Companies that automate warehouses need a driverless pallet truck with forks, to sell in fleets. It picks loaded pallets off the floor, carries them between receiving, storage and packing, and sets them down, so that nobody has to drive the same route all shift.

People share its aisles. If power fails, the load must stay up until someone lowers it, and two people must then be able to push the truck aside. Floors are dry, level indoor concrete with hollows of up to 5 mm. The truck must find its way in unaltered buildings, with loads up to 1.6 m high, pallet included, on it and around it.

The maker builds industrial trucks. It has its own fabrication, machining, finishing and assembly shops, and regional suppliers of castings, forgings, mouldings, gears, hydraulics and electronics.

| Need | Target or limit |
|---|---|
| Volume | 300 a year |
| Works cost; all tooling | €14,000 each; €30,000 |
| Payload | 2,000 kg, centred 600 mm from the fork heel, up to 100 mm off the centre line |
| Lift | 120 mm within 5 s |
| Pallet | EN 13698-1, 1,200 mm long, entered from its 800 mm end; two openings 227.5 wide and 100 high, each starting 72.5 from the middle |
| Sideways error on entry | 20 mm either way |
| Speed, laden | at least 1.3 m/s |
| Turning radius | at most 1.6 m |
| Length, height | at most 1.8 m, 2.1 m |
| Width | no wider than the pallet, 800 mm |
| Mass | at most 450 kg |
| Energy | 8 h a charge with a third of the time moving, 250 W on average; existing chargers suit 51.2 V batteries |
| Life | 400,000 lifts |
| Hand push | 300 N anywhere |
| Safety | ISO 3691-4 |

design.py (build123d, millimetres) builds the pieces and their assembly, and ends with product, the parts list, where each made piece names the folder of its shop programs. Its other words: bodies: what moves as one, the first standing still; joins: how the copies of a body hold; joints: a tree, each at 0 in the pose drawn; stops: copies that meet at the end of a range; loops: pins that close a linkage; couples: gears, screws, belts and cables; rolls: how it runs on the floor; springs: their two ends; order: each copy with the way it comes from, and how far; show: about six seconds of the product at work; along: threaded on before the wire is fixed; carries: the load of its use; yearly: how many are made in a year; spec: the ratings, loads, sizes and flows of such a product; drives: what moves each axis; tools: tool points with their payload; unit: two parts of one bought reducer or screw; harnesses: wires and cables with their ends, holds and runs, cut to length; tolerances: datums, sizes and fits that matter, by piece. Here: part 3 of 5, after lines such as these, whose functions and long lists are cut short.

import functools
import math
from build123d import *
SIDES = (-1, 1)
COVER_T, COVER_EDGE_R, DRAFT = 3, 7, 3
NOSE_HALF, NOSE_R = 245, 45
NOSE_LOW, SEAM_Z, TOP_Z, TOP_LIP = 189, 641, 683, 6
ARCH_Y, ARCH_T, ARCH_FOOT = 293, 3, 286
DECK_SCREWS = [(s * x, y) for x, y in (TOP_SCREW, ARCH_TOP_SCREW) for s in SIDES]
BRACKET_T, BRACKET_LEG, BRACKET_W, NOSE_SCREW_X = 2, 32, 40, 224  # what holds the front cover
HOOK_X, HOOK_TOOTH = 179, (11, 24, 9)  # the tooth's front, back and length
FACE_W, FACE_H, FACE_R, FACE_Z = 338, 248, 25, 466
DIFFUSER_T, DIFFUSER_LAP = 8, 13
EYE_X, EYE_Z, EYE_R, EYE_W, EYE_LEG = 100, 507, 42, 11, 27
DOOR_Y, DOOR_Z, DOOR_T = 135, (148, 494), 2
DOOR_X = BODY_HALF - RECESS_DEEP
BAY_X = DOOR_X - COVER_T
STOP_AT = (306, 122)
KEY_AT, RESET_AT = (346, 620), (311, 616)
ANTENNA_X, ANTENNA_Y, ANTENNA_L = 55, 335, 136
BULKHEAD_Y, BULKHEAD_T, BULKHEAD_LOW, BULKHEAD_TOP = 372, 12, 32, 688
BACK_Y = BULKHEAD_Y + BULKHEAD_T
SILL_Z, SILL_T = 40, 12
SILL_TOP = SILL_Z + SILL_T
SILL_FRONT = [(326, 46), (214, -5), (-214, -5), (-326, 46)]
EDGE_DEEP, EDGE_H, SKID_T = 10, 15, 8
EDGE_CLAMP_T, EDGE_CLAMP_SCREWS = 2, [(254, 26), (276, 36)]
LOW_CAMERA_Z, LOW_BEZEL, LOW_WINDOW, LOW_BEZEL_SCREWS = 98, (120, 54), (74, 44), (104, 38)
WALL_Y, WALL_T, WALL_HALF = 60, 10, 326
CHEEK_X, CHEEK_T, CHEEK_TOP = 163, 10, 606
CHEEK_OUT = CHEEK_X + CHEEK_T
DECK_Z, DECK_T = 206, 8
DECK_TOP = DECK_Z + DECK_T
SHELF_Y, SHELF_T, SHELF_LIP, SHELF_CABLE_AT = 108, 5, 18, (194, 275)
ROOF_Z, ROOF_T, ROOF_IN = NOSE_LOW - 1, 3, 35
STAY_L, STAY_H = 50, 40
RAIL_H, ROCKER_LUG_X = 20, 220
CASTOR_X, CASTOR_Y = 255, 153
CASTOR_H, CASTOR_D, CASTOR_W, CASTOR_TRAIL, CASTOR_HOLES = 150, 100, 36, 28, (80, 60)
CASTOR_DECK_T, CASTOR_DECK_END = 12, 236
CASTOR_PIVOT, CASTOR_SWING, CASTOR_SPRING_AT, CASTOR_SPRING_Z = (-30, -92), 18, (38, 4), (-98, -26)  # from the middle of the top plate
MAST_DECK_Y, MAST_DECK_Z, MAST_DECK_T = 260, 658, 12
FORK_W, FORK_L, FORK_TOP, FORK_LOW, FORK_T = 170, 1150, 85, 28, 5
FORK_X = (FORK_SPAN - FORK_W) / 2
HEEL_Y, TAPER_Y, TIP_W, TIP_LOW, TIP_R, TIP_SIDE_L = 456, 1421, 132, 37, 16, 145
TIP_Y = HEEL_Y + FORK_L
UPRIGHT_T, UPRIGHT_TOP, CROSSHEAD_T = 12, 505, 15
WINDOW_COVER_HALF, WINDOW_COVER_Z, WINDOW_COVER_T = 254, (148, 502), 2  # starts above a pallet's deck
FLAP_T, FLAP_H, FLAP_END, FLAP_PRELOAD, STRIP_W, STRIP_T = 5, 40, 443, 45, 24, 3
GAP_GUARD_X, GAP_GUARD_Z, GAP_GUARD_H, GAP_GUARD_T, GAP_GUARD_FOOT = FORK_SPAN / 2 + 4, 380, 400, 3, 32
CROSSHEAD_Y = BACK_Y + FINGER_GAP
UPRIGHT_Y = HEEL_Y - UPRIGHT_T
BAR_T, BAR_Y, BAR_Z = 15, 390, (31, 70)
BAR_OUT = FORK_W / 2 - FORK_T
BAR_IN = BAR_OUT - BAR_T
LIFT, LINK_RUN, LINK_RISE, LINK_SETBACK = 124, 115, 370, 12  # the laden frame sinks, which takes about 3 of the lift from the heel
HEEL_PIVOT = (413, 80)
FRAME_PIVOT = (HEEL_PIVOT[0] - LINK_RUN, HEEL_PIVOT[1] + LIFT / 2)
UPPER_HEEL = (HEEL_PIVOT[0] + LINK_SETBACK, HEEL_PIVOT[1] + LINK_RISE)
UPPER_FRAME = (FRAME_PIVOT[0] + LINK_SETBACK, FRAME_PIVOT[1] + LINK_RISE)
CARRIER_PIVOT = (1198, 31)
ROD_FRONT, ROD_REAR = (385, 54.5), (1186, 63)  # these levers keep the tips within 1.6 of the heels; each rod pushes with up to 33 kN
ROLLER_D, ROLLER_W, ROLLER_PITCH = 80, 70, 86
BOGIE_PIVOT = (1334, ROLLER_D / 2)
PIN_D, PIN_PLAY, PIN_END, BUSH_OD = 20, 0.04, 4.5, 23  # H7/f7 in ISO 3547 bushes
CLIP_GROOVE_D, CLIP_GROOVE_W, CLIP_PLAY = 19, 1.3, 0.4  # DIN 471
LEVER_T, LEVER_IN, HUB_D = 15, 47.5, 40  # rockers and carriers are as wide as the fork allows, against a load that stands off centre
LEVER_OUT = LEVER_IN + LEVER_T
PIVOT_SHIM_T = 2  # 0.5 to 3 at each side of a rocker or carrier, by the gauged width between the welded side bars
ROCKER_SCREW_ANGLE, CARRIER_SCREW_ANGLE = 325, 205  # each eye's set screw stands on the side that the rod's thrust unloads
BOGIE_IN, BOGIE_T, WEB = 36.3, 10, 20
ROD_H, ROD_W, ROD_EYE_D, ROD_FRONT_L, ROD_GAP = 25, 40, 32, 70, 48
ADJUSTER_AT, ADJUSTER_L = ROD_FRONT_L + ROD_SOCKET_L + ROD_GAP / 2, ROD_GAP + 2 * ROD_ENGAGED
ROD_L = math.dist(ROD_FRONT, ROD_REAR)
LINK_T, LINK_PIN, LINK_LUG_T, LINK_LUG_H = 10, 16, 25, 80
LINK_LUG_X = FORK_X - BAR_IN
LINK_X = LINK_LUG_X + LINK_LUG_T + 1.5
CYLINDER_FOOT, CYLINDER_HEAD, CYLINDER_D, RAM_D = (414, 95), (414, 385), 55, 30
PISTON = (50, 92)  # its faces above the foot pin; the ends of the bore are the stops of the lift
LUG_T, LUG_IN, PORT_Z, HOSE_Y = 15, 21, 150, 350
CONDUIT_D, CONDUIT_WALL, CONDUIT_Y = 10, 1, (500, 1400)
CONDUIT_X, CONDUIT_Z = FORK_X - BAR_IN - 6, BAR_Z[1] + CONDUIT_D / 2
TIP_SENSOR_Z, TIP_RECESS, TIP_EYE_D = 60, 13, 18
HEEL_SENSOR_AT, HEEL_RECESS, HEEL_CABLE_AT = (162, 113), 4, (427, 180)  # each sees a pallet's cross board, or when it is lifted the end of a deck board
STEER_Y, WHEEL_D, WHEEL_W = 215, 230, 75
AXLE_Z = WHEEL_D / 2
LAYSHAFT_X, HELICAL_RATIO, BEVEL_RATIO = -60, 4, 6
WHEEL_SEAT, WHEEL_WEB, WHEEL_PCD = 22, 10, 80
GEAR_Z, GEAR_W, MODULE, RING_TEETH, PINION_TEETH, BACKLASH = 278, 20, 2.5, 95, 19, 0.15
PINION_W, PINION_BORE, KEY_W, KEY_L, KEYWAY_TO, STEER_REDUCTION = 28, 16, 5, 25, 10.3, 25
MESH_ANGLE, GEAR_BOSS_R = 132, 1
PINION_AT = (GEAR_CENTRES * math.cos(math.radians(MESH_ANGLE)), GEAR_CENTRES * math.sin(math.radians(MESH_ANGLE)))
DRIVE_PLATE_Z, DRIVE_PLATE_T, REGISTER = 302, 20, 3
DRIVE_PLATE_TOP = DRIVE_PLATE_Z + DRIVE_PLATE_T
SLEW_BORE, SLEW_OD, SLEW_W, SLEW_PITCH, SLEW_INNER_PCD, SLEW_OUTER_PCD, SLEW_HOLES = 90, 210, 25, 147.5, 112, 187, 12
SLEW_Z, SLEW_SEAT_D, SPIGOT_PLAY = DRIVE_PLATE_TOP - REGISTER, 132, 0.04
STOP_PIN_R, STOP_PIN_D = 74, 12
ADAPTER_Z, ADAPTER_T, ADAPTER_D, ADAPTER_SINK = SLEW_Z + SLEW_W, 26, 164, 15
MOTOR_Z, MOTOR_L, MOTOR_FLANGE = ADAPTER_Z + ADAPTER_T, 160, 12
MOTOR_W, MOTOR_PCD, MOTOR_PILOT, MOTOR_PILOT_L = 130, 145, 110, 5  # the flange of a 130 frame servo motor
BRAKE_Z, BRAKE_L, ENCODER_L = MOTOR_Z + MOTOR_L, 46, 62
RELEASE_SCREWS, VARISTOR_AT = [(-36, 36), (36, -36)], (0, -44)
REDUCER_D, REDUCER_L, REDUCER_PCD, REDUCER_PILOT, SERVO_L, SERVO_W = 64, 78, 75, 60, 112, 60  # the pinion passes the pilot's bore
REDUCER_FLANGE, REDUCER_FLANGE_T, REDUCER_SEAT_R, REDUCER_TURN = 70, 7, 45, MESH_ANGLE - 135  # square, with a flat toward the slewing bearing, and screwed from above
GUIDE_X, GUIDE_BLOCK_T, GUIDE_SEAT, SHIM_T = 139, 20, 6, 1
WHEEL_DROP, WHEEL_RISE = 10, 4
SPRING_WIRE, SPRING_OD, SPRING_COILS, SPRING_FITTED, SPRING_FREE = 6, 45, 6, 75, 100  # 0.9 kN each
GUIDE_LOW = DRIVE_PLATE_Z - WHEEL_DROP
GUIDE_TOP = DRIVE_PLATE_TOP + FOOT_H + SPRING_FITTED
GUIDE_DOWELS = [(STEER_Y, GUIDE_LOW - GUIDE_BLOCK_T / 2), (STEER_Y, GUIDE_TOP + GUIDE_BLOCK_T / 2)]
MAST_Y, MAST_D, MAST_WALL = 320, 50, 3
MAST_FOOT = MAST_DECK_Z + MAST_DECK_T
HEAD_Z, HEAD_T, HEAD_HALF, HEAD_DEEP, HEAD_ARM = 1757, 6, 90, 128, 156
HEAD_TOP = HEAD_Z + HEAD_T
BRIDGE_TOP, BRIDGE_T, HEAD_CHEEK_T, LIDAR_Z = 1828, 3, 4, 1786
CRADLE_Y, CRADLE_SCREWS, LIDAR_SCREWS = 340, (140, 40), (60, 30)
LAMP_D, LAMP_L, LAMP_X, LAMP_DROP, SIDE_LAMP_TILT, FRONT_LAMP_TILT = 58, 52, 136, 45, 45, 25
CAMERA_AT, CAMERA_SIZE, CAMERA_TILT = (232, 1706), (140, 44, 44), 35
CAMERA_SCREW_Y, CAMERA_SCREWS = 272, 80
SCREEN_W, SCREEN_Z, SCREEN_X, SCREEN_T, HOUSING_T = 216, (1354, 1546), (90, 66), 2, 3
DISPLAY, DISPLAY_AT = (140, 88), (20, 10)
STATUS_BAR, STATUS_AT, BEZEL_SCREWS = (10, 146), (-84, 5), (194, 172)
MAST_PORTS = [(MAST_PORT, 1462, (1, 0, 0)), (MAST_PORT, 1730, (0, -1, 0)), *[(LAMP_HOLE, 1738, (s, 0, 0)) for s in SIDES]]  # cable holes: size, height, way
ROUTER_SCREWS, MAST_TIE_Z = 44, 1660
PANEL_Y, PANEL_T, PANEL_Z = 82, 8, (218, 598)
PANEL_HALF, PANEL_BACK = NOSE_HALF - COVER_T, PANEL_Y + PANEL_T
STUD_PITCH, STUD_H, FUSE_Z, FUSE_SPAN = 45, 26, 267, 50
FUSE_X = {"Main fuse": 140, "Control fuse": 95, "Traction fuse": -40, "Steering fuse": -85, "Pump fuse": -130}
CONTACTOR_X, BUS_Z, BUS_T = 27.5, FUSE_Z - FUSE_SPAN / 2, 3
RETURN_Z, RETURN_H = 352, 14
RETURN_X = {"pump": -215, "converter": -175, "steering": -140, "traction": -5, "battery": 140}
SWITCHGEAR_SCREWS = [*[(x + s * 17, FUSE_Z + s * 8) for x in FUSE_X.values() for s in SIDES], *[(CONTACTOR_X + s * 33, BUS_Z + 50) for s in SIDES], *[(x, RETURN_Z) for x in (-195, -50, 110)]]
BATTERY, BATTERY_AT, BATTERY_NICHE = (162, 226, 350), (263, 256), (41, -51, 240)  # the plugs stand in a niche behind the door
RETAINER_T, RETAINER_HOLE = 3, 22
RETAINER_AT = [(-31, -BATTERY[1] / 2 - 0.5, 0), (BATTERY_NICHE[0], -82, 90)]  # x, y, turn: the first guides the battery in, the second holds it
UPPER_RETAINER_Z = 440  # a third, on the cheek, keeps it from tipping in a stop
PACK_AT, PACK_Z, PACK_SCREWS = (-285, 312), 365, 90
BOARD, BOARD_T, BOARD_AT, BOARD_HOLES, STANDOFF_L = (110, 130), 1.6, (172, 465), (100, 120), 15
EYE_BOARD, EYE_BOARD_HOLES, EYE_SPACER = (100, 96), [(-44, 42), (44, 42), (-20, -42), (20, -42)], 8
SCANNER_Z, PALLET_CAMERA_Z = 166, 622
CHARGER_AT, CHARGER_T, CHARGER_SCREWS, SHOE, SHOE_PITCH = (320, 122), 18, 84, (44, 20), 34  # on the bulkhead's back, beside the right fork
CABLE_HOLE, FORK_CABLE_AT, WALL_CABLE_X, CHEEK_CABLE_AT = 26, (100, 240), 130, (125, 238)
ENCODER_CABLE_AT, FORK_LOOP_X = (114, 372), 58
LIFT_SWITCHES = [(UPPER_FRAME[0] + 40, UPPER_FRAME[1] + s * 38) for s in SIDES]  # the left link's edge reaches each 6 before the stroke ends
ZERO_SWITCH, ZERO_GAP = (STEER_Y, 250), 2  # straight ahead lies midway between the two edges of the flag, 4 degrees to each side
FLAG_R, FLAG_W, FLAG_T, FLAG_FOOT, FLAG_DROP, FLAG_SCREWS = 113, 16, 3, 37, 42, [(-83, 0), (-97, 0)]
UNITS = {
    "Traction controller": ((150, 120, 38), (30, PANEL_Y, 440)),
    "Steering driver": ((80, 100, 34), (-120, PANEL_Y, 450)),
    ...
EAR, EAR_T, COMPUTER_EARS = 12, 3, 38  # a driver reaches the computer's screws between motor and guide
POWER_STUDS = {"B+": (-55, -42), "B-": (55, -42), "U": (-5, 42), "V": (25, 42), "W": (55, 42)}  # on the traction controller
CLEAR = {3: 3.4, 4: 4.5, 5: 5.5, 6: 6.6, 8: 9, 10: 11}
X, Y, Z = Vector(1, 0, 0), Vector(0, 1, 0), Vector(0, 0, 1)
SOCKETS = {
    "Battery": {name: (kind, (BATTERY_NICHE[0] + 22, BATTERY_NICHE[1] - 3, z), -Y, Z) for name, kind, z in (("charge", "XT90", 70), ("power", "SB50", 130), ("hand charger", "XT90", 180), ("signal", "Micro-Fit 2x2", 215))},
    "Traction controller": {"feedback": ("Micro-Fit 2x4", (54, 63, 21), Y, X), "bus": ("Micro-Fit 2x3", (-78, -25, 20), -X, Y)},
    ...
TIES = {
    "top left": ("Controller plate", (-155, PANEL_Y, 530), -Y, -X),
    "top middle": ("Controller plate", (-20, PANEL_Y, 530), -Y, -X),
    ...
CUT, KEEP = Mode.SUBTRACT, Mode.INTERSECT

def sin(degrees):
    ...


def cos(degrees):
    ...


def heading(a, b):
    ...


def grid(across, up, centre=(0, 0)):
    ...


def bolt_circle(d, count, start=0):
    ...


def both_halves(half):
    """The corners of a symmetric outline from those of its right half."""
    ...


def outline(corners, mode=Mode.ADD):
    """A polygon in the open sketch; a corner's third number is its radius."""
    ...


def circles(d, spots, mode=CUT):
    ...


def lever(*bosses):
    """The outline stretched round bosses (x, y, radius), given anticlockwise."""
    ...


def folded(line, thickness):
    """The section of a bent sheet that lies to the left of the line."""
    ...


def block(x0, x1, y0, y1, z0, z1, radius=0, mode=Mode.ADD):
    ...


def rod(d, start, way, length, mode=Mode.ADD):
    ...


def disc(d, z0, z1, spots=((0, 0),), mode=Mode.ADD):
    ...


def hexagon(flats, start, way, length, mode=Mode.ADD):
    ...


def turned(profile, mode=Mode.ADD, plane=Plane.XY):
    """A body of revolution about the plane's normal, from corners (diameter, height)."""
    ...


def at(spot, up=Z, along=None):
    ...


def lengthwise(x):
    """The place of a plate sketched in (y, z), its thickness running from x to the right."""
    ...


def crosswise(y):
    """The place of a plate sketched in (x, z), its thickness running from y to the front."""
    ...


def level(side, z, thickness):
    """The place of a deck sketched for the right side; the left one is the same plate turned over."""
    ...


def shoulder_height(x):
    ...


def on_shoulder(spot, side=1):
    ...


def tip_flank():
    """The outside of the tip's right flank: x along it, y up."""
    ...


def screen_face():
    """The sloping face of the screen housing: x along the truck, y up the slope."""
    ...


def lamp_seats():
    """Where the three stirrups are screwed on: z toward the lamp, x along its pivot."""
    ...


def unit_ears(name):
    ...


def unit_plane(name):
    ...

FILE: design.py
def make_castor_wheel():
    half = CASTOR_W / 2
    flank = [(12.1, half + 1.8), (26, half + 1.8), (26, half - 3), (76, half - 3), (78, half), (CASTOR_D, half, 6)]
    with BuildPart() as wheel:
        turned([*flank, *[(d, -z, *radius) for d, z, *radius in reversed(flank)]])
    return wheel.part


def make_gearbox_case():
    with BuildPart() as case:
        with BuildSketch(Plane.XY.offset(WHEEL_D + 6)):
            lever((0, 0, 72), (LAYSHAFT_X, 0, 54))
        extrude(amount=GEAR_Z - WHEEL_D - 6)
        block(-84, -42, -40, 40, AXLE_Z, WHEEL_D + 6, 12)
        turned([(0, -86), (156, -86, 10), (156, -26), (90, -16), (80, 8), (0, 8)], plane=Plane((0, 0, AXLE_Z), z_dir=X))
        disc(70 - SPIGOT_PLAY, GEAR_Z, GEAR_Z + 6)
        hexagon(14, (-86, 0, AXLE_Z - 45), -X, 6)  # oil plug
        disc(98, 243.5, 260.5, [(LAYSHAFT_X, 0)], CUT)
        disc(26, 243.5, 260.5, mode=CUT)
        disc(20.1, 250, GEAR_Z + 6, mode=CUT)
        disc(20.1, AXLE_Z, 250, [(LAYSHAFT_X, 0)], CUT)
        rod(140, (-74, 0, AXLE_Z), X, 36.2, CUT)
        rod(40.1, (-40, 0, AXLE_Z), X, 50, CUT)
        disc(8, GEAR_Z - 15, GEAR_Z, bolt_circle(SLEW_INNER_PCD, SLEW_HOLES), CUT)
    return case.part


def make_gearbox_input():
    with BuildPart() as shaft:  # helical pinion at its pitch circle, and the motor's keyed coupling
        turned([(0, 244), (23.6, 244), (23.6, 260), (20, 260), (20, 318), (38, 318), (38, 360), (24, 360), (22, 359), (22, 328), (0, 328)])
        block(0, 13.8, -3, 3, 328, 360, mode=CUT)
    return shaft.part


def make_gearbox_layshaft():
    with BuildPart() as shaft:  # helical wheel and bevel pinion at their pitch faces
        turned([(0, AXLE_Z + 48), (16, AXLE_Z + 48), (22, AXLE_Z + 66), (20, AXLE_Z + 66), (20, 244), (95.6, 244), (95.6, 260), (0, 260)])
    return shaft.part


def make_gearbox_output():
    with BuildPart() as hub:  # crown wheel, shaft and wheel flange
        turned([(0, -48), (96, -48), (96, -51.6), (132, -48.6), (132, -38), (40, -38), (40, 8.2), (104, 8.2), (104, WHEEL_SEAT), (49.9, WHEEL_SEAT), (49.9, WHEEL_SEAT + 8), (0, WHEEL_SEAT + 8)])
        disc(10, 8.2, WHEEL_SEAT, bolt_circle(WHEEL_PCD, 5), CUT)
    return hub.part


def make_drive_wheel():
    half, web = WHEEL_W / 2, WHEEL_SEAT + WHEEL_WEB
    with BuildPart() as rim:
        turned([(166, -half), (184, -half), (184, half), (166, half), (160, web), (50, web), (50, WHEEL_SEAT), (166, WHEEL_SEAT, 8)])
        disc(CLEAR[10], WHEEL_SEAT, web, bolt_circle(WHEEL_PCD, 5), CUT)
    return rim.part


def make_drive_tyre():
    half = WHEEL_W / 2
    with BuildPart() as tyre:
        turned([(184, -half), (WHEEL_D, -half, 8), (WHEEL_D, half, 8), (184, half)])
    return tyre.part


def slew_track(gap):
    return [(SLEW_PITCH + gap, 0), (SLEW_PITCH + gap, SLEW_W / 2 - 7), (SLEW_PITCH + 14 + gap, SLEW_W / 2), (SLEW_PITCH + gap, SLEW_W / 2 + 7), (SLEW_PITCH + gap, SLEW_W)]


def make_slewing_outer_ring():
    with BuildPart() as ring:
        turned([*slew_track(0.1), (SLEW_OD - 2, SLEW_W), (SLEW_OD, SLEW_W - 1), (SLEW_OD, 1), (SLEW_OD - 2, 0)])
        disc(CLEAR[8], 0, SLEW_W, bolt_circle(SLEW_OUTER_PCD, SLEW_HOLES, 15), CUT)
        disc(14, SLEW_W - 8.6, SLEW_W, bolt_circle(SLEW_OUTER_PCD, SLEW_HOLES, 15), CUT)
    return ring.part


def make_slewing_inner_ring():
    with BuildPart() as ring:
        turned([*slew_track(-0.1), (SLEW_BORE + 2, SLEW_W), (SLEW_BORE, SLEW_W - 1), (SLEW_BORE, 1), (SLEW_BORE + 2, 0)])
        disc(CLEAR[8], 0, SLEW_W, bolt_circle(SLEW_INNER_PCD, SLEW_HOLES), CUT)
    return ring.part


def make_traction_stator():
    with BuildPart() as stator:
        block(-MOTOR_W / 2, MOTOR_W / 2, -MOTOR_W / 2, MOTOR_W / 2, 0, MOTOR_FLANGE, 24)
        disc(120, 0, MOTOR_L)
        for z in range(26, MOTOR_L, 16):  # cooling ribs
            disc(126, z, z + 6)
        disc(MOTOR_PILOT - SPIGOT_PLAY, -MOTOR_PILOT_L, 0)
        disc(77, 24.5, MOTOR_L - 24.5, mode=CUT)
        disc(22.1, -MOTOR_PILOT_L, MOTOR_L, mode=CUT)
        disc(CLEAR[8], 0, MOTOR_FLANGE, bolt_circle(MOTOR_PCD, 4, 45), CUT)
    return stator.part


def make_traction_rotor():
    with BuildPart() as rotor:
        turned([(0, -40), (20, -40), (22, -39), (22, MOTOR_L + BRAKE_L + 18), (0, MOTOR_L + BRAKE_L + 18)])
        disc(76, 25, MOTOR_L - 25)
        block(0, 13.5, -3, 3, -38, -12)  # key
    return rotor.part


def make_traction_brake():
    with BuildPart() as brake:
        turned([(106, 0), (124, 0), (124, 16), (120, 16), (120, 18), (124, 18), (124, BRAKE_L, 4), (26, BRAKE_L), (26, 9.4), (106, 9.4)])
        disc(6, 12, BRAKE_L, RELEASE_SCREWS, CUT)
    return brake.part


def make_brake_release_screw():
    with BuildPart() as screw:  # turned down, the two draw the armature off the disc, and a dead truck can be pushed; they are reached with the top cover off
        turned([(0, -30), (6, -30), (6, 2), (16, 2), (16, 12, 1), (0, 12)])
        hexagon(5, (0, 0, 12), -Z, 4, CUT)
    return screw.part


def make_brake_varistor():
    with BuildPart() as varistor:  # potted, and wired across the coil by the motor's maker
        block(-12, 12, -6, 6, 0, 14, 2)
    return varistor.part


def make_traction_encoder():
    with BuildPart() as encoder:  # under the terminal box, whose gland starts the cable loop
        turned([(0, 20), (24, 20), (24, 0), (60, 0), (60, 34), (80, 34), (80, ENCODER_L, 4), (0, ENCODER_L)])
        rod(22, (42, -8, ENCODER_L - 14), Y, 26)
    return encoder.part


def make_steering_reducer():
    half = SERVO_W / 2
    with BuildPart() as case:
        turned([(25.1, -5), (REDUCER_PILOT - SPIGOT_PLAY, -5), (REDUCER_PILOT - SPIGOT_PLAY, 0), (REDUCER_D, 0), (REDUCER_D, REDUCER_L - 18), (SERVO_W, REDUCER_L - 18), (SERVO_W, REDUCER_L), (25.1, REDUCER_L)])
        block(-half, half, -half, half, REDUCER_L - 18, REDUCER_L, 6)
        with BuildSketch():
            RectangleRounded(REDUCER_FLANGE, REDUCER_FLANGE, 12, rotation=45)
            Circle(REDUCER_PILOT / 2, mode=CUT)
            circles(CLEAR[5], bolt_circle(REDUCER_PCD, 4))
        extrude(amount=REDUCER_FLANGE_T)
        disc(44, 19.8, 54.2, mode=CUT)
        disc(25.1, 0, REDUCER_L, mode=CUT)
    return case.part


def make_steering_reducer_output():
    shoulder = GEAR_Z + GEAR_W - DRIVE_PLATE_TOP
    end = shoulder - PINION_W + 0.5
    with BuildPart() as carrier:  # planet carrier and keyed shaft
        turned([(0, end + 13), (5, end + 13), (5, end), (PINION_BORE - 1, end), (PINION_BORE, end + 0.5), (PINION_BORE, shoulder), (25, shoulder), (25, 20), (43, 20), (43, 54), (15, 54), (15, 38), (0, 38)])
        block(PINION_BORE / 2 - 3, PINION_BORE / 2 + 2, -KEY_W / 2, KEY_W / 2, end + 1.5, end + 1.5 + KEY_L)
    return carrier.part


def make_steering_stator():
    half = SERVO_W / 2
    with BuildPart() as stator:
        block(-half, half, -half, half, 0, SERVO_L - 26, 8)
        disc(33, 11.8, 74.2, mode=CUT)
        disc(14.1, 0, SERVO_L, mode=CUT)
    return stator.part


def make_steering_rotor():
    with BuildPart() as rotor:  # its lower end is the sun wheel
        disc(14, 39 - REDUCER_L, SERVO_L - 14)
        disc(32, 12, 74)
    return rotor.part


def make_steering_encoder():
    half = SERVO_W / 2 - 1
    with BuildPart() as cap:
        block(-half, half, -half, half, 0, 26, 10)
        disc(15, 0, 14, mode=CUT)
        rod(14, (-14, -half, 13), -Y, 8)  # gland
    return cap.part

def make_cylinder_barrel():
    port, reach = PORT_Z - CYLINDER_FOOT[1], CYLINDER_FOOT[0] - HOSE_Y
    with BuildPart() as barrel:
        turned([(0, 14), (34, 14), (34, 26), (CYLINDER_D, 26), (CYLINDER_D, 258), (CYLINDER_D - 8, 262), (RAM_D + 0.1, 262), (RAM_D + 0.1, PISTON[1] + LIFT), (45, PISTON[1] + LIFT), (45, PISTON[0]), (0, PISTON[0])])
        rod(42, (0.5 - LEVER_IN, 0, 0), X, 2 * LEVER_IN - 1)
        rod(PIN_D, (-LEVER_IN, 0, 0), X, 2 * LEVER_IN, CUT)
        rod(18, (0, -24, port), -Y, reach - 15)  # G1/4 elbow with a hose burst valve
        rod(15, (0, -reach, port), -X, 16)
        hexagon(17, (-16, -reach, port), -X, 14)
    return barrel.part


def make_cylinder_rod():
    closed = CYLINDER_HEAD[1] - CYLINDER_FOOT[1]
    with BuildPart() as ram:
        disc(44.9, *PISTON)
        disc(RAM_D, PISTON[1], closed - 13)
        rod(42, (0.5 - LUG_IN, 0, closed), X, 2 * LUG_IN - 1)
        rod(PIN_D, (-LUG_IN, 0, closed), X, 2 * LUG_IN, CUT)
    return ram.part


# ---------------------------------------------------------------- Bought: electrics


def plug_size(kind):
    """A plug's section: its diameter, or its length along the row and its width."""
    family, pins = kind.split()[0], kind[-1]
    if family in ("Micro-Fit", "Mini-Fit", "pluggable"):
        pitch, width = {"Micro-Fit": (3, 6.9), "Mini-Fit": (4.2, 9.6), "pluggable": (5.08, 15)}[family]
        return pitch * int(pins) + 1.2, width
    return {"RJ45": (13.5, 13), "USB-A": (16, 8), "USB-C": (12, 6.5), "SB50": (35.5, 16), "XT90": (21, 10), "M12": (12,), "SMA": (5,)}[family]


def sockets(unit):
    """The collars of a unit's sockets."""
    for kind, mouth, out, row in SOCKETS[unit].values():
        size = plug_size(kind)
        with BuildSketch(Plane(mouth, row, out)) as collar:
            for wall, mode in ((1.2, Mode.ADD), (0.1, CUT)):
                Circle(size[0] / 2 + wall, mode=mode) if len(size) == 1 else Rectangle(size[0] + 2 * wall, size[1] + 2 * wall, mode=mode)
        extrude(collar.sketch, amount=-3)


def terminal_stud(spot, seat_z, nut=True):
    disc(6, seat_z, seat_z + 12, [spot])
    if nut:
        hexagon(10, (*spot, seat_z + 2), Z, 5)


def make_cased_unit(name):
    width, height, depth = UNITS[name][0]
    with BuildPart() as unit:
        block(-width / 2, width / 2, -height / 2 - EAR, height / 2 + EAR, 0, EAR_T, 4)
        block(-width / 2, width / 2, -height / 2, height / 2, 0, depth, 4)
        if name != "Safety controller":
            for k in range(-2, 3):  # fins or grille
                block(8 - width / 2, width / 2 - 8, 8 * k - 2, 8 * k + 2, depth - 4, depth, mode=CUT)
        disc(CLEAR[4], 0, EAR_T, unit_ears(name), CUT)
        sockets(name)
        for spot in POWER_STUDS.values() if name == "Traction controller" else ():
            disc(14, depth, depth + 4, [spot])
            terminal_stud(spot, depth + 4)
    return unit.part


def make_fuse():
    with BuildPart() as holder:
        block(-22, 22, -14, 14, 0, EAR_T, 4)
        block(-12, 12, -FUSE_SPAN / 2 - 10, FUSE_SPAN / 2 + 10, 0, STUD_H - 4, 4)
        block(-9, 9, -12, 12, 0, STUD_H + 6, 2)
        for s in SIDES:
            disc(16, 0, STUD_H, [(0, s * FUSE_SPAN / 2)])
            terminal_stud((0, s * FUSE_SPAN / 2), STUD_H, nut=s > 0)
            disc(CLEAR[4], 0, EAR_T, [(s * 17, s * 8)], CUT)
    return holder.part


def make_main_contactor():
    with BuildPart() as contactor:
        block(-38, 38, 40, 60, 0, EAR_T, 4)
        block(-26, 26, 22, 76, 0, 44, 8)
        block(-33, 33, -10, 26, 0, STUD_H, 4)
        for s in SIDES:
            terminal_stud((s * STUD_PITCH / 2, 0), STUD_H, nut=False)
            disc(CLEAR[4], 0, EAR_T, [(s * 33, 50)], CUT)
        sockets("Main contactor")
    return contactor.part


def make_return_bar():
    with BuildPart() as bar:
        block(RETURN_X["pump"] - 12, RETURN_X["battery"] + 12, -10, 10, 0, 8, 4)
        disc(14, 8, RETURN_H, [(x, 0) for x in RETURN_X.values()])
        for x in RETURN_X.values():
            terminal_stud((x, 0), RETURN_H)
        holes = [(x, 0) for x, z in SWITCHGEAR_SCREWS if z == RETURN_Z]
        disc(CLEAR[4], 0, 8, holes, CUT)
        disc(10, EAR_T, 8, holes, CUT)
    return bar.part


def make_battery():
    width, deep, high = BATTERY
    with BuildPart() as battery:
        block(-width / 2, width / 2, -deep / 2, deep / 2, 0, high, 6)
        block(BATTERY_NICHE[0], width, -deep, BATTERY_NICHE[1], 0, BATTERY_NICHE[2], mode=CUT)
        block(width / 2 - 16, width / 2, -35, 75, high - 80, high - 45, mode=CUT)  # grip
        rod(6, (*RETAINER_AT[1][:2], RETAINER_HOLE), -X, 12, CUT)
        sockets("Battery")
    return battery.part


def make_power_pack():
    back = BULKHEAD_Y - PACK_AT[1]
    with BuildPart() as pack:  # tank, valve block, motor
        turned([(0, -145), (110, -145, 12), (110, -25), (0, -25)])
        block(-55, 55, -56, back, -25, 25, 4)
        turned([(0, 25), (106, 25), (106, 170, 8), (0, 170)])
        block(-40, 40, -78, -35, 110, 160, 5)  # start contactor
        for s in SIDES:
            disc(14, 160, 164, [(s * 22, -66)])
            terminal_stud((s * 22, -66), 164)
        rod(34, (-28, -56, 0), -Y, 42)  # lowering valve
        rod(16, (-28, -98, 0), -Y, 12)  # its knob lets a dead truck's forks down
        hexagon(19, (8, -56, 0), -Y, 20)  # relief valve
        hexagon(19, (36, -56, 0), -Y, 16)  # pressure switch, which tells a load
        hexagon(17, (55, HOSE_Y - PACK_AT[1], 0), X, 18)  # G1/4
        for s in SIDES:
            rod(10, (s * PACK_SCREWS / 2, back, 0), -Y, 20, CUT)
        sockets("Power pack")
    return pack.part


def make_charging_block():
    wide, high = (v / 2 for v in SHOE)
    with BuildPart() as insulator:  # the truck backs its shoes against the charger's head, which no wheel comes near
        block(-wide - 5, wide + 5, -CHARGER_SCREWS / 2 - 8, CHARGER_SCREWS / 2 + 8, 0, 10, 4)
        block(-wide - 5, wide + 5, 9 - CHARGER_SCREWS / 2, CHARGER_SCREWS / 2 - 9, 0, CHARGER_T, 4)
        for s in SIDES:
            disc(CLEAR[6], 0, 10, [(0, s * CHARGER_SCREWS / 2)], CUT)
            block(-wide, wide, s * SHOE_PITCH / 2 - high, s * SHOE_PITCH / 2 + high, CHARGER_T - 6, CHARGER_T, mode=CUT)
    return insulator.part


def make_charging_shoe():
    wide, high = (v / 2 for v in SHOE)
    with BuildPart() as shoe:
        with BuildSketch(Plane.XZ):
            outline(both_halves([(wide, -6), (wide, 8), (wide - 4, 10)]))
        extrude(amount=high, both=True)
    return shoe.part


def make_barrel_sensor(reach, tail):
    """An M12 barrel with its lock nut, which seats on z = 0."""
    with BuildPart() as sensor:
        disc(12, -reach, tail)
        hexagon(17, (0, 0, 0), Z, 4)
    return sensor.part


def make_pallet_camera():
    with BuildPart() as camera:
        block(-59, 59, -15, 15, 0, EAR_T, 4)
        block(-45, 45, -15, 15, 0, 24, 8)
        disc(16, -8, 0, [(k * 24, 0) for k in (-1, 0, 1)])
        disc(CLEAR[4], 0, EAR_T, [(s * 53, 0) for s in SIDES], CUT)
        sockets("Pallet camera")
    return camera.part


def make_safety_scanner():
    with BuildPart() as scanner:
        block(-60, 60, -18, 18, 0, EAR_T, 4)
        block(-33, 33, -22, 42, 0, WALL_Y - 6, 3)
        block(-33, 33, -16, 16, 18, WALL_Y, mode=CUT)
        disc(4, 0, WALL_Y - 5, [(-12, -19)])  # status light
        disc(CLEAR[5], 0, EAR_T, grid(104, 22), CUT)
        sockets("Safety scanner")
    return scanner.part


def make_scanner_window():
    with BuildPart() as pane:
        block(-32, 32, -16, 16, 18, WALL_Y - 7)
        fillet(pane.edges().filter_by(Axis.Y).group_by(Axis.Z)[-1], 5)
    return pane.part


def make_low_camera():
    front = WALL_Y + 4
    with BuildPart() as camera:
        block(-35, 35, -12, 12, 0, EAR_T, 4)
        block(-22, 22, -21, 21, 0, front, 5)
        turned([(0, front - 1), (14, front - 2), (22, front), (0, front)], CUT)  # lens
        disc(6, front - 2, front, [(0, s * 16) for s in SIDES], CUT)
        disc(3.5, front - 1, front, grid(30, 28), CUT)  # the screws of its face
        disc(CLEAR[4], 0, EAR_T, [(s * 30, 0) for s in SIDES], CUT)
        sockets("Low camera")
    return camera.part


def make_contact_edge():
    line = [(x, y, 80) if y < 0 else (x, y) for x, y in SILL_FRONT]
    with BuildPart() as edge:
        with BuildSketch():
            folded(line, EDGE_DEEP)
        extrude(amount=EDGE_H / 2, both=True)
        inside = Wire.make_polygon(SILL_FRONT, close=False)
        fillet([e for e in edge.edges().filter_by(Plane.XY) if inside.distance_to((e @ 0.5) - Z * (e @ 0.5).Z) > 0.75 * EDGE_DEEP], 6)
    return edge.part


def make_stop_shroud():
    with BuildPart() as shroud:
        block(-24, 24, -24, 24, 0, 35, 12)
        block(-21.5, 21.5, -21.5, 21.5, 2, 35, 10, CUT)
        with BuildSketch(Plane.YZ):  # finger notches
            with Locations((0, 38)):
                SlotCenterToCenter(20, 30, rotation=90)
        extrude(amount=25, both=True, mode=CUT)
        disc(22.3, 0, 2, mode=CUT)
    return shroud.part


def make_stop_button():
    with BuildPart() as button:
        turned([(0, -13), (22, -13), (22, 0), (29, 0), (29, 10), (20, 10), (20, 16), (38, 16), (38, 31, 6), (0, 32)])
    return button.part


def make_stop_contacts():
    with BuildPart() as contacts:
        block(-15, 15, -15, 15, -19, -13, 2)
        block(-19, 19, -10, 10, -44, -19)
        sockets("Emergency stop contacts")
    return contacts.part


def make_key_switch():
    with BuildPart() as switch:
        turned([(0, -28), (19, -28), (19, 0), (26, 0), (26, 9, 3), (0, 9)])
        block(-1, 1, -5, 5, 4, 9, mode=CUT)
    return switch.part


def make_reset_button():
    with BuildPart() as button:
        turned([(0, -20), (12, -20), (12, 0), (15, 0), (15, 2), (10, 2), (10, 4), (0, 4)])
    return button.part


def make_antenna():
    with BuildPart() as antenna:
        turned([(0, -16), (6, -16), (6, -10), (12, -10), (12, 0), (20, 0), (20, 2), (10, 4), (7, ANTENNA_L, 2), (0, ANTENNA_L)])
    return antenna.part


def make_lidar():
    with BuildPart() as base:
        block(-46, 46, -50, 50, 0, 44, 20)
        block(-44, 44, -48, 48, 44, 62, 26)
        fillet(base.edges().group_by(Axis.Z)[-1], 6)
        for s in SIDES:  # indicators
            rod(7, (s * 6, -50, 27), -Y, 1)
        disc(4, 0, 9, grid(*LIDAR_SCREWS, (0, CRADLE_Y - MAST_Y)), CUT)
    return base.part


def make_lidar_window():
    with BuildPart() as pane:
        turned([(0, 62), (70, 62), (62, 109), (0, 109)])
    return pane.part


def make_lidar_cap():
    with BuildPart() as cap:
        turned([(0, 109), (80, 109), (80, 112), (66, 114), (0, 114)])
    return cap.part


def make_warning_lamp():
    half = LAMP_L / 2
    with BuildPart() as lamp:
        turned([(0, -half), (LAMP_D, -half, 6), (LAMP_D, half, 3), (0, half)])
        rod(16, (-LAMP_D / 2 - 1, 0, 0), X, LAMP_D + 2)
        for s in SIDES:
            rod(5, (s * (LAMP_D / 2 + 1), 0, 0), -s * X, 10, CUT)
        with BuildSketch(Plane.XY.offset(half)):
            SlotOverall(44, 28)
        extrude(amount=-2, mode=CUT)
    return lamp.part


def make_pane(length, width):
    with BuildPart() as pane:
        with BuildSketch():
            SlotOverall(length, width)
        extrude(amount=2)
    return pane.part


def make_depth_camera():
    half, high, deep = (v / 2 for v in CAMERA_SIZE)
    with BuildPart() as camera:
        block(-half, half, -high, high - 10, -deep, deep)
        fillet(camera.edges().filter_by(Axis.X).group_by(Axis.Y)[0], 5)
        with BuildSketch(Plane((0, -6, deep))):
            SlotOverall(96, 14)
        extrude(amount=-2, mode=CUT)
        for s in SIDES:
            rod(5, (s * half, 0, 0), -s * X, 10, CUT)
        sockets("Depth camera")
    return camera.part


def make_camera_heat_sink():
    half, high, deep = (v / 2 for v in CAMERA_SIZE)
    with BuildPart() as sink:
        block(8 - half, half - 8, high - 10, high, 2 - deep, deep - 1)
        for k in range(-5, 6):
            block(10 * k - 2, 10 * k + 2, high - 4, high, -deep, deep - 5, mode=CUT)
    return sink.part


def make_cellular_router():
    with BuildPart() as router:
        block(-28, 28, -24, 24, 0, 22, 3)
        disc(3, 0, 7, [(s * ROUTER_SCREWS / 2, 0) for s in SIDES], CUT)
    return router.part


def make_touchscreen():
    wide, high = (v / 2 for v in DISPLAY)
    with BuildPart() as screen:
        block(0.3 - wide, wide - 0.3, 0.3 - high, high - 0.3, -SCREEN_T, 0, 2)
        block(-wide - 8, wide + 8, -high - 8, high + 8, -SCREEN_T - 18, -SCREEN_T, 3)
    return screen.part


def make_status_bar():
    wide, high = (v / 2 - 0.3 for v in STATUS_BAR)
    with BuildPart() as lamp:
        block(-wide, wide, -high, high, -SCREEN_T, 3, 4)
        block(-wide - 3, wide + 3, -high - 1, high + 1, -SCREEN_T - 6, -SCREEN_T)
    return lamp.part


# ---------------------------------------------------------------- Where every copy stands

FORKS = [s * FORK_X for s in SIDES]
DRIVE = Pos(0, STEER_Y)
GEARBOX = DRIVE * Rot(0, 0, 180)  # its nose stands away from the zero switch
AXLE = GEARBOX * at((0, 0, AXLE_Z), X, Y)
SERVO = DRIVE * Pos(*PINION_AT, DRIVE_PLATE_TOP)
SERVO_CASE = SERVO * Rot(0, 0, REDUCER_TURN)
PINION_TURN = Rot(0, 0, MESH_ANGLE * (1 + RING_TEETH / PINION_TEETH) + 180 + 180 / PINION_TEETH)
GUIDES = [Pos(s * GUIDE_X, STEER_Y) * Rot(0, 0, 90 - s * 90) for s in SIDES]
CASTORS = [Pos(s * CASTOR_X, CASTOR_Y, CASTOR_H) for s in SIDES]
RODS = [lengthwise(x) * Pos(*ROD_FRONT) * Rot(0, 0, heading(ROD_FRONT, ROD_REAR)) for x in FORKS]
FRONT_SOCKETS = [line * at((ADJUSTER_AT - ROD_GAP / 2, 0, 0), X, Z) for line in RODS]
REAR_SOCKETS = [line * at((ROD_L - round(ROD_L) + ADJUSTER_AT + ROD_GAP / 2, 0, 0), -X, Z) for line in RODS]
ROLLER_AXES = [(BOGIE_PIVOT[0] + s * ROLLER_PITCH / 2, BOGIE_PIVOT[1]) for s in SIDES]
ROLLERS = [lengthwise(x) * Pos(*axis) for x in FORKS for axis in ROLLER_AXES]
OVER = Rot(180, 0, 0)
STOPS = [on_shoulder(STOP_AT, s).location for s in SIDES]
EYES = [crosswise(COVER_T + DIFFUSER_T + EYE_SPACER + BOARD_T) * Pos(s * EYE_X, EYE_Z) for s in SIDES]
STIRRUPS = [plane.location for plane in lamp_seats()]
LAMPS = [stirrup * Pos(0, 0, LAMP_DROP) * Rot(tilt, 0, 0) for stirrup, tilt in zip(STIRRUPS, (SIDE_LAMP_TILT, SIDE_LAMP_TILT, 0))]
CAMERA = at((0, *CAMERA_AT), (0, -cos(CAMERA_TILT), -sin(CAMERA_TILT)), X)
SCREEN = screen_face().location
ROUTER = at((HEAD_HALF - HEAD_CHEEK_T, MAST_Y, (HEAD_TOP + BRIDGE_TOP) / 2), -X, -Y)
LIDAR = Pos(0, MAST_Y, LIDAR_Z)
PORTS = [at(Vector(0, MAST_Y, z) + Vector(way) * MAST_D / 2, way) for _, z, way in MAST_PORTS]
PANEL = crosswise(PANEL_Y)
BOARD_SEAT = at((-CHEEK_OUT, *BOARD_AT), -X, -Y)
CHARGER = at((CHARGER_AT[0], BACK_Y, CHARGER_AT[1]), Y, X)
RETAINERS = [*[Pos(*BATTERY_AT, DECK_TOP) * Pos(x, y) * Rot(0, 0, turn) for x, y, turn in RETAINER_AT], at((CHEEK_OUT, BATTERY_AT[1] + RETAINER_AT[0][1], UPPER_RETAINER_Z), X, -Z)]
GAP_GUARDS = [Pos(s * GAP_GUARD_X, BACK_Y, GAP_GUARD_Z) * Rot(0, 90 - s * 90, 0) for s in SIDES]
FLAP = Pos(0, 0, UPRIGHT_TOP + CROSSHEAD_T)
BUS_STUDS = sorted([*FUSE_X.values(), *[CONTACTOR_X + s * STUD_PITCH / 2 for s in SIDES]])


def pairs(inside, thickness, pivot=(0, 0), centres=FORKS):
    """Two copies about the middle of each fork, their inner faces that far from it."""
    return [lengthwise(x + dx) * Pos(*pivot) for x in centres for dx in (-inside - thickness, inside)]


def centred(pivot, centres=FORKS):
    return [lengthwise(x) * Pos(*pivot) for x in centres]


def pattern(places, spots, height=0, turn=Location()):
    return [place * Pos(x, y, height) * turn for place in places for x, y in spots]


PLACES = {
    "Bulkhead": [crosswise(BACK_Y)],
    "Left cheek": [lengthwise(-CHEEK_OUT)],
    "Right cheek": [lengthwise(CHEEK_X)],
    "Sill": [Pos(0, 0, SILL_Z)],
    "Skid": [Pos(0, 0, SILL_Z - SKID_T)],
    "Edge clamp": [level(s, SILL_TOP, EDGE_CLAMP_T) for s in SIDES],
    "Front wall": [crosswise(WALL_Y + WALL_T)],
    "Slot roof": [level(s, ROOF_Z, ROOF_T) for s in SIDES],
    "Castor deck": [level(s, CASTOR_H, CASTOR_DECK_T) for s in SIDES],
    "Bay deck": [level(s, DECK_Z, DECK_T) for s in SIDES],
    "Door rail": pairs(BAY_X - SHELF_T, SHELF_T, centres=[0]),
    "Rocker lug": pairs(ROCKER_LUG_X, CHEEK_T, centres=[0]),
    "Pivot boss": centred(FRAME_PIVOT, [x + 1 - LEVER_IN for x in FORKS]),
    "Gap guard": GAP_GUARDS,
    "Cylinder foot lug": pairs(LEVER_IN, LUG_T, centres=[0]),
    "Cover stay": pairs(NOSE_HALF - COVER_T - SHELF_T, SHELF_T, (ARCH_Y - 3 - STAY_L, shoulder_height(NOSE_HALF - COVER_T - SHELF_T) - COVER_T / cos(DRAFT)), [0]),
    "Mast deck": [Pos(0, 0, MAST_DECK_Z)],
    **{name: [Location()] for name in ("Guard", "Left shelf", "Right shelf", "Left shoulder cover", "Right shoulder cover", "Front cover", "Top cover", "Mast arch", "Head plate", "Screen housing", "Screen bezel")},
    "Side door": pairs(DOOR_X, DOOR_T, centres=[0]),
    "Door strip": [lengthwise(BAY_X - SHELF_T)],
    "Cover bracket": [Pos(s * PANEL_HALF, PANEL_Y + PANEL_T / 2, PANEL_Z[1]) * Rot(0, 0, 90 - s * 90) for s in SIDES],
    "Cover hook": [Pos(s * (HOOK_X + BRACKET_T / 2), COVER_T, ROOF_Z + ROOF_T + 2 + BRACKET_W / 2) * Rot(0, 90 - s * 90, 0) for s in SIDES],
    "Face panel": [crosswise(COVER_T) * Pos(0, FACE_Z)],
    "Eye lens": [crosswise(COVER_T) * Pos(s * EYE_X, EYE_Z) for s in SIDES],
    "Diffuser": [crosswise(COVER_T + DIFFUSER_T) * Pos(0, FACE_Z)],
    "Eye board": EYES,
    "Eye spacer": pattern(EYES, EYE_BOARD_HOLES, BOARD_T),
    "Top spacer": [Pos(x, y, MAST_FOOT) for x, y in DECK_SCREWS],
    "Camera bezel": [crosswise(0) * Pos(0, LOW_CAMERA_Z)],
    "Contact edge": [Pos(0, 0, SILL_Z + SILL_T / 2)],
    # Fork frame and linkage
    "Fork": [Pos(x, 0) for x in FORKS],
    "Fork nose": [Pos(x, 0) for x in FORKS],
    "Fork tip side": [Pos(x + s * FORK_W / 2, tip_flank().origin.Y) * Rot(0, 0, s * tip_flank().x_dir.get_angle(Y)) * lengthwise(-FORK_T * (s > 0)) for x in FORKS for s in SIDES],
    "Side bar": pairs(BAR_IN, BAR_T),
    "Fork upright": [crosswise(HEEL_Y)],
    "Window cover": [crosswise(HEEL_Y + WINDOW_COVER_T)],
    "Crosshead": [Pos(0, 0, UPRIGHT_TOP)],
    "Link lug": centred(((CROSSHEAD_Y + UPRIGHT_Y) / 2, UPRIGHT_TOP), [s * (LINK_LUG_X + LINK_LUG_T / 2) for s in SIDES]),
    "Gap flap": [FLAP],
    "Flap strip": [FLAP * Pos(0, 0, FLAP_T)],
    "Cylinder head lug": pairs(LUG_IN, LUG_T, centres=[0]),
    "Cable tube": [at((s * CONDUIT_X, CONDUIT_Y[0], CONDUIT_Z), Y) for s in SIDES],
    "Tip sensor lug": [crosswise(TIP_Y - TIP_RECESS) * Pos(x, 0) for x in FORKS],
    "Tip sensor": [at((x, TIP_Y - TIP_RECESS - FORK_T, TIP_SENSOR_Z), -Y, X) for x in FORKS],
    "Heel sensor": [at((s * HEEL_SENSOR_AT[0], UPRIGHT_Y, HEEL_SENSOR_AT[1]), -Y, X) for s in SIDES],
    "Heel grommet": [at((s * (FORK_X - BAR_IN), *HEEL_CABLE_AT), s * X) for s in SIDES],
    "Rocker plate": pairs(LEVER_IN, LEVER_T),
    "Rocker hub": centred(HEEL_PIVOT, [x - LEVER_OUT for x in FORKS]),
    "Pivot shim": [place for pivot in (HEEL_PIVOT, CARRIER_PIVOT) for place in pairs(BAR_IN - PIVOT_SHIM_T, PIVOT_SHIM_T, pivot)],
    "Rod eye": [line * Pos(along, 0, 1 - LEVER_IN) for along in (0, ROD_L) for line in RODS],
    "Front rod": RODS,
    "Front rod socket": FRONT_SOCKETS,
    "Rod adjuster": [line * at((ADJUSTER_AT, 0, 0), X, Z) for line in RODS],
    "Left-hand lock nut": FRONT_SOCKETS,
    "Lock nut": REAR_SOCKETS,
    "Rear rod socket": REAR_SOCKETS,
    "Rear rod": [line * Pos(ROD_L, 0) * Rot(0, 0, 180) for line in RODS],
    "Carrier arm": pairs(LEVER_IN, LEVER_T),
    "Carrier web": centred((CARRIER_PIVOT[0] + 39, CARRIER_PIVOT[1] + 4)),
    "Bogie plate": pairs(BOGIE_IN, BOGIE_T, BOGIE_PIVOT),
    "Bogie trunnion": [at((x + s * BOGIE_IN, *BOGIE_PIVOT), s * X) for x in FORKS for s in SIDES],
    "Roller axle": [roller * Rot(0, 0, 90 - s * 90) for roller, s in zip(ROLLERS, SIDES * 2)],
    "Load roller": ROLLERS,
    **{f"Roller bearing {ring} ring": [roller * Pos(0, 0, z) for roller in ROLLERS for z in (-ROLLER_W / 2, ROLLER_W / 2 - 14)] for ring in ("inner", "outer")},
    "Roller shim": [roller * Pos(0, 0, z) for roller in ROLLERS for z in (-ROLLER_W / 2 - 1, ROLLER_W / 2)],
    "Upper link": pairs(LINK_X, LINK_T, centres=[0]),
    "Link bush": [place for pivot in (UPPER_FRAME, UPPER_HEEL) for place in pairs(LINK_X, LINK_T, pivot, [0])],
    "Link bolt": [*[at((s * CHEEK_X, *UPPER_FRAME), -s * X) for s in SIDES], *[at((s * (LINK_LUG_X + LINK_LUG_T), *UPPER_HEEL), s * X) for s in SIDES]],
    "Link nut": [at((s * CHEEK_OUT, *UPPER_FRAME), s * X) for s in SIDES],
    "Short bush": [*pairs(LEVER_IN, LEVER_T, FRAME_PIVOT), *pairs(LEVER_IN, LEVER_T, CARRIER_PIVOT), *pairs(LEVER_IN, LEVER_T, BOGIE_PIVOT)],
    "Long bush": [*pairs(LEVER_OUT - 20, 20, HEEL_PIVOT), *pairs(LEVER_IN - 21, 20, ROD_FRONT), *pairs(LEVER_IN - 21, 20, ROD_REAR)],
    "Fork pin": centred(HEEL_PIVOT) + centred(CARRIER_PIVOT),
    "Frame pin": centred(FRAME_PIVOT) + centred(CYLINDER_FOOT, [0]),
    "Cylinder pin": centred(CYLINDER_HEAD, [0]),
    "Rod pin": centred(ROD_REAR) + centred(ROD_FRONT),
    "Circlip": [place for grip, pivot, centres in ((BAR_OUT, HEEL_PIVOT, FORKS), (BAR_OUT, CARRIER_PIVOT, FORKS), (LEVER_OUT, FRAME_PIVOT, FORKS),
                                                   (LEVER_OUT, CYLINDER_FOOT, [0]), (LUG_IN + LUG_T, CYLINDER_HEAD, [0])) for place in pairs(grip + CLIP_PLAY + 0.05, 1.2, pivot, centres)],
    "Cylinder barrel": [Pos(0, *CYLINDER_FOOT)],
    "Cylinder rod": [Pos(0, *CYLINDER_FOOT)],
    # Wheels and drive
    "Castor plate": CASTORS,
    "Castor fork": CASTORS,
    "Castor arm": CASTORS,
    "Castor spring": pattern(CASTORS, [(s * CASTOR_SPRING_AT[0], CASTOR_SPRING_AT[1]) for s in SIDES], CASTOR_SPRING_Z[0]),
    "Castor wheel": [at((s * CASTOR_X, CASTOR_Y + CASTOR_TRAIL, CASTOR_D / 2), X) for s in SIDES],
    "Drive plate": [DRIVE * Pos(0, 0, DRIVE_PLATE_Z)],
    "Guide sleeve": [guide * Pos(0, 0, DRIVE_PLATE_Z) for guide in GUIDES],
    "Guide bush": [guide * Pos(0, 0, z) for guide in GUIDES for z in (DRIVE_PLATE_Z + 1, GUIDE_TOP - WHEEL_RISE - 26)],
    "Guide rod": [guide * Pos(0, 0, (GUIDE_LOW + GUIDE_TOP) / 2) for guide in GUIDES],
    "Suspension spring": [guide * Pos(0, 0, GUIDE_TOP - SPRING_FITTED) for guide in GUIDES],
    "Guide block": [guide * end for end in (Pos(0, 0, GUIDE_LOW - GUIDE_BLOCK_T), Pos(0, 0, GUIDE_TOP + GUIDE_BLOCK_T) * OVER) for guide in GUIDES],
    "Guide shim": [place for spot in GUIDE_DOWELS for place in pairs(CHEEK_X - SHIM_T, SHIM_T, spot, [0])],
    "Guide dowel": [at((s * CHEEK_OUT, *spot), s * X) for spot in GUIDE_DOWELS for s in SIDES],
    "Slewing bearing outer ring": [DRIVE * Pos(0, 0, SLEW_Z)],
    "Slewing bearing inner ring": [DRIVE * Pos(0, 0, SLEW_Z)],
    "Ring gear": [DRIVE * Pos(0, 0, GEAR_Z)],
    "Stop pin": [DRIVE * Pos(0, -STOP_PIN_R, GEAR_Z + 18)],
    "Steering flag": [DRIVE * Pos(0, 0, GEAR_Z)],
    "Motor adapter": [DRIVE * Pos(0, 0, ADAPTER_Z)],
    "Gearbox case": [GEARBOX],
    "Gearbox input": [DRIVE],
    "Gearbox layshaft": [GEARBOX * Pos(LAYSHAFT_X, 0)],
    "Gearbox output": [AXLE],
    "Drive wheel": [AXLE],
    "Drive tyre": [AXLE],
    "Traction stator": [DRIVE * Pos(0, 0, MOTOR_Z)],
    "Traction rotor": [DRIVE * Pos(0, 0, MOTOR_Z)],
    "Traction brake": [DRIVE * Pos(0, 0, BRAKE_Z)],
    "Brake disc": [DRIVE * Pos(0, 0, BRAKE_Z + 0.2)],
    "Brake release screw": pattern([DRIVE], RELEASE_SCREWS, BRAKE_Z + BRAKE_L),
    "Brake varistor": [DRIVE * Pos(*VARISTOR_AT, BRAKE_Z + BRAKE_L)],
    "Traction encoder": [DRIVE * Pos(0, 0, BRAKE_Z + BRAKE_L)],
    "Steering reducer": [SERVO_CASE],
    "Steering reducer output": [SERVO * PINION_TURN],
    "Steering stator": [SERVO_CASE * Pos(0, 0, REDUCER_L)],
    "Steering rotor": [SERVO * Pos(0, 0, REDUCER_L)],
    "Steering encoder": [SERVO_CASE * Pos(0, 0, REDUCER_L + SERVO_L - 26)],
    "Steering pinion": [DRIVE * Pos(*PINION_AT, GEAR_Z + GEAR_W - PINION_W) * PINION_TURN],
    "Pinion washer": [DRIVE * Pos(*PINION_AT, GEAR_Z + GEAR_W - PINION_W) * OVER],
    # Mast and head
    "Mast tube": [Pos(0, MAST_Y)],
    "Mast flange": [Pos(0, MAST_Y, MAST_FOOT)],
    "Head cheek": [Pos(0, MAST_Y, HEAD_TOP) * Rot(0, 0, 90 - s * 90) for s in SIDES],
    "Lidar cradle": [Pos(0, CRADLE_Y)],
    "Lidar": [LIDAR],
    "Lidar window": [LIDAR],
    "Lidar cap": [LIDAR],
    "Cellular router": [ROUTER],
    "Lamp stirrup": STIRRUPS,
    "Warning lamp": LAMPS,
    "Warning lamp lens": [lamp * Pos(0, 0, LAMP_L / 2 - 2) for lamp in LAMPS],
    "Camera stirrup": [Pos(0, CAMERA_SCREW_Y, HEAD_Z)],
    "Depth camera": [CAMERA],
    "Depth camera window": [CAMERA * Pos(0, -6, CAMERA_SIZE[2] / 2 - 2)],
    "Camera heat sink": [CAMERA],
    "Touchscreen": [SCREEN * Pos(*DISPLAY_AT)],
    "Status bar": [SCREEN * Pos(*STATUS_AT)],
    "Antenna": [Pos(s * ANTENNA_X, ANTENNA_Y, TOP_Z) for s in SIDES],

    "Antenna nut": [Pos(s * ANTENNA_X, ANTENNA_Y, TOP_Z - ARCH_T) * OVER for s in SIDES],
    # Electrics
    "Controller plate": [crosswise(PANEL_BACK)],
    **{name: [unit_plane(name).location] for name in UNITS},
    **{name: [PANEL * Pos(x, FUSE_Z)] for name, x in FUSE_X.items()},
    "Main contactor": [PANEL * Pos(CONTACTOR_X, BUS_Z)],
    "Switched bus bar": [PANEL * Pos(BUS_STUDS[0], BUS_Z, STUD_H)],
    "Live bus bar": [PANEL * Pos(BUS_STUDS[4], BUS_Z, STUD_H)],
    "Bus nut": [PANEL * Pos(x, BUS_Z, STUD_H + BUS_T) for x in BUS_STUDS],
    "Return bar": [PANEL * Pos(0, RETURN_Z)],
    "Distribution board": [BOARD_SEAT * Pos(0, 0, STANDOFF_L)],
    "Standoff": pattern([BOARD_SEAT], grid(*BOARD_HOLES)),
    "Battery": [Pos(*BATTERY_AT, DECK_TOP)],
    "Battery retainer": RETAINERS,
    "Power pack": [Pos(*PACK_AT, PACK_Z)],
    "Charging block": [CHARGER],
    "Charging shoe": [CHARGER * Pos(0, s * SHOE_PITCH / 2, CHARGER_T) for s in SIDES],
    "Lift switch": [at((-CHEEK_OUT, *spot), -X, Y) for spot in LIFT_SWITCHES],
    "Steering zero switch": [at((-CHEEK_OUT, *ZERO_SWITCH), -X, Y)],
    "Pallet camera": [crosswise(BULKHEAD_Y) * Pos(0, PALLET_CAMERA_Z)],
    "Safety scanner": [crosswise(WALL_Y) * Pos(0, SCANNER_Z)],
    "Scanner window": [crosswise(WALL_Y) * Pos(0, SCANNER_Z)],
    "Low camera": [crosswise(WALL_Y) * Pos(0, LOW_CAMERA_Z)],
    "Stop shroud": STOPS,
    "Emergency stop button": [stop * Pos(0, 0, 2) for stop in STOPS],
    "Emergency stop contacts": [stop * Pos(0, 0, 2) for stop in STOPS],
    "Emergency stop nut": [stop * Pos(0, 0, -COVER_T) * OVER for stop in STOPS],
    "Key switch": [at((NOSE_HALF, *KEY_AT), X, Y)],
    "Key switch nut": [at((NOSE_HALF - ARCH_T, *KEY_AT), -X, Y)],
    "Reset button": [at((NOSE_HALF, *RESET_AT), X, Y)],
    "Reset button nut": [at((NOSE_HALF - ARCH_T, *RESET_AT), -X, Y)],
    "Grommet": [*[at((s * FORK_CABLE_AT[0], BACK_Y, FORK_CABLE_AT[1]), Y) for s in SIDES], *[at((s * WALL_CABLE_X, WALL_Y + WALL_T, LOW_CAMERA_Z), Y) for s in SIDES], at((-CHEEK_OUT, *CHEEK_CABLE_AT), -X),
                on_shoulder(SHELF_CABLE_AT).offset(-COVER_T).location, at((-CHEEK_OUT, *ENCODER_CABLE_AT), -X), at((CHARGER_AT[0], BULKHEAD_Y, CHARGER_AT[1]), -Y)],
    "Lamp grommet": [STIRRUPS[2] * Pos(0, 0, -HEAD_T) * OVER, *PORTS[2:]],
    "Mast grommet": [PORTS[0] * Pos(0, 0, HOUSING_T), PORTS[1]],
    "Tie mount": [at(spot, out, along) for _, spot, out, along in TIES.values()],
}

# Screws: their standard, and where their heads bear
SCREWS = {
    "Castor screw": ("ISO4762 M8x20", pattern(CASTORS, grid(*CASTOR_HOLES), -6, OVER)),
    "Axle set screw": ("ISO4026 M5x12", [plate * at((s * (ROLLER_PITCH / 2 + 20), 0, BOGIE_T / 2), s * X) for plate in PLACES["Bogie plate"] for s in SIDES]),
    "Rod pin set screw": ("ISO4026 M6x6", [plate * Pos(*pin, LEVER_T / 2) * Rot(0, 0, angle) * at(((PIN_D - PIN_PLAY) / 2 + 6, 0, 0), X)
                                           for name, pin, angle in (("Carrier arm", ROD_REAR, CARRIER_SCREW_ANGLE), ("Rocker plate", ROD_FRONT, ROCKER_SCREW_ANGLE)) for plate in PLACES[name]]),
    "Wheel screw": ("ISO4762 M10x20", pattern([AXLE], bolt_circle(WHEEL_PCD, 5), WHEEL_SEAT + WHEEL_WEB)),
    "Slewing screw": ("ISO4762 M8x30", pattern([DRIVE], bolt_circle(SLEW_OUTER_PCD, SLEW_HOLES, 15), SLEW_Z + SLEW_W - 8.6)),
    "Gearbox screw": ("ISO4762 M8x90", pattern([DRIVE], bolt_circle(SLEW_INNER_PCD, SLEW_HOLES), MOTOR_Z - ADAPTER_SINK)),
    "Motor screw": ("ISO4762 M8x30", pattern([DRIVE], bolt_circle(MOTOR_PCD, 4, 45), MOTOR_Z + MOTOR_FLANGE)),
    "Reducer screw": ("ISO4762 M5x16", pattern([SERVO_CASE], bolt_circle(REDUCER_PCD, 4), REDUCER_FLANGE_T)),
    "Flag screw": ("ISO4762 M4x10", pattern(PLACES["Steering flag"], FLAG_SCREWS, -FLAG_T, OVER)),
    "Pinion screw": ("ISO4762 M5x12", [washer * Pos(0, 0, 2) for washer in PLACES["Pinion washer"]]),
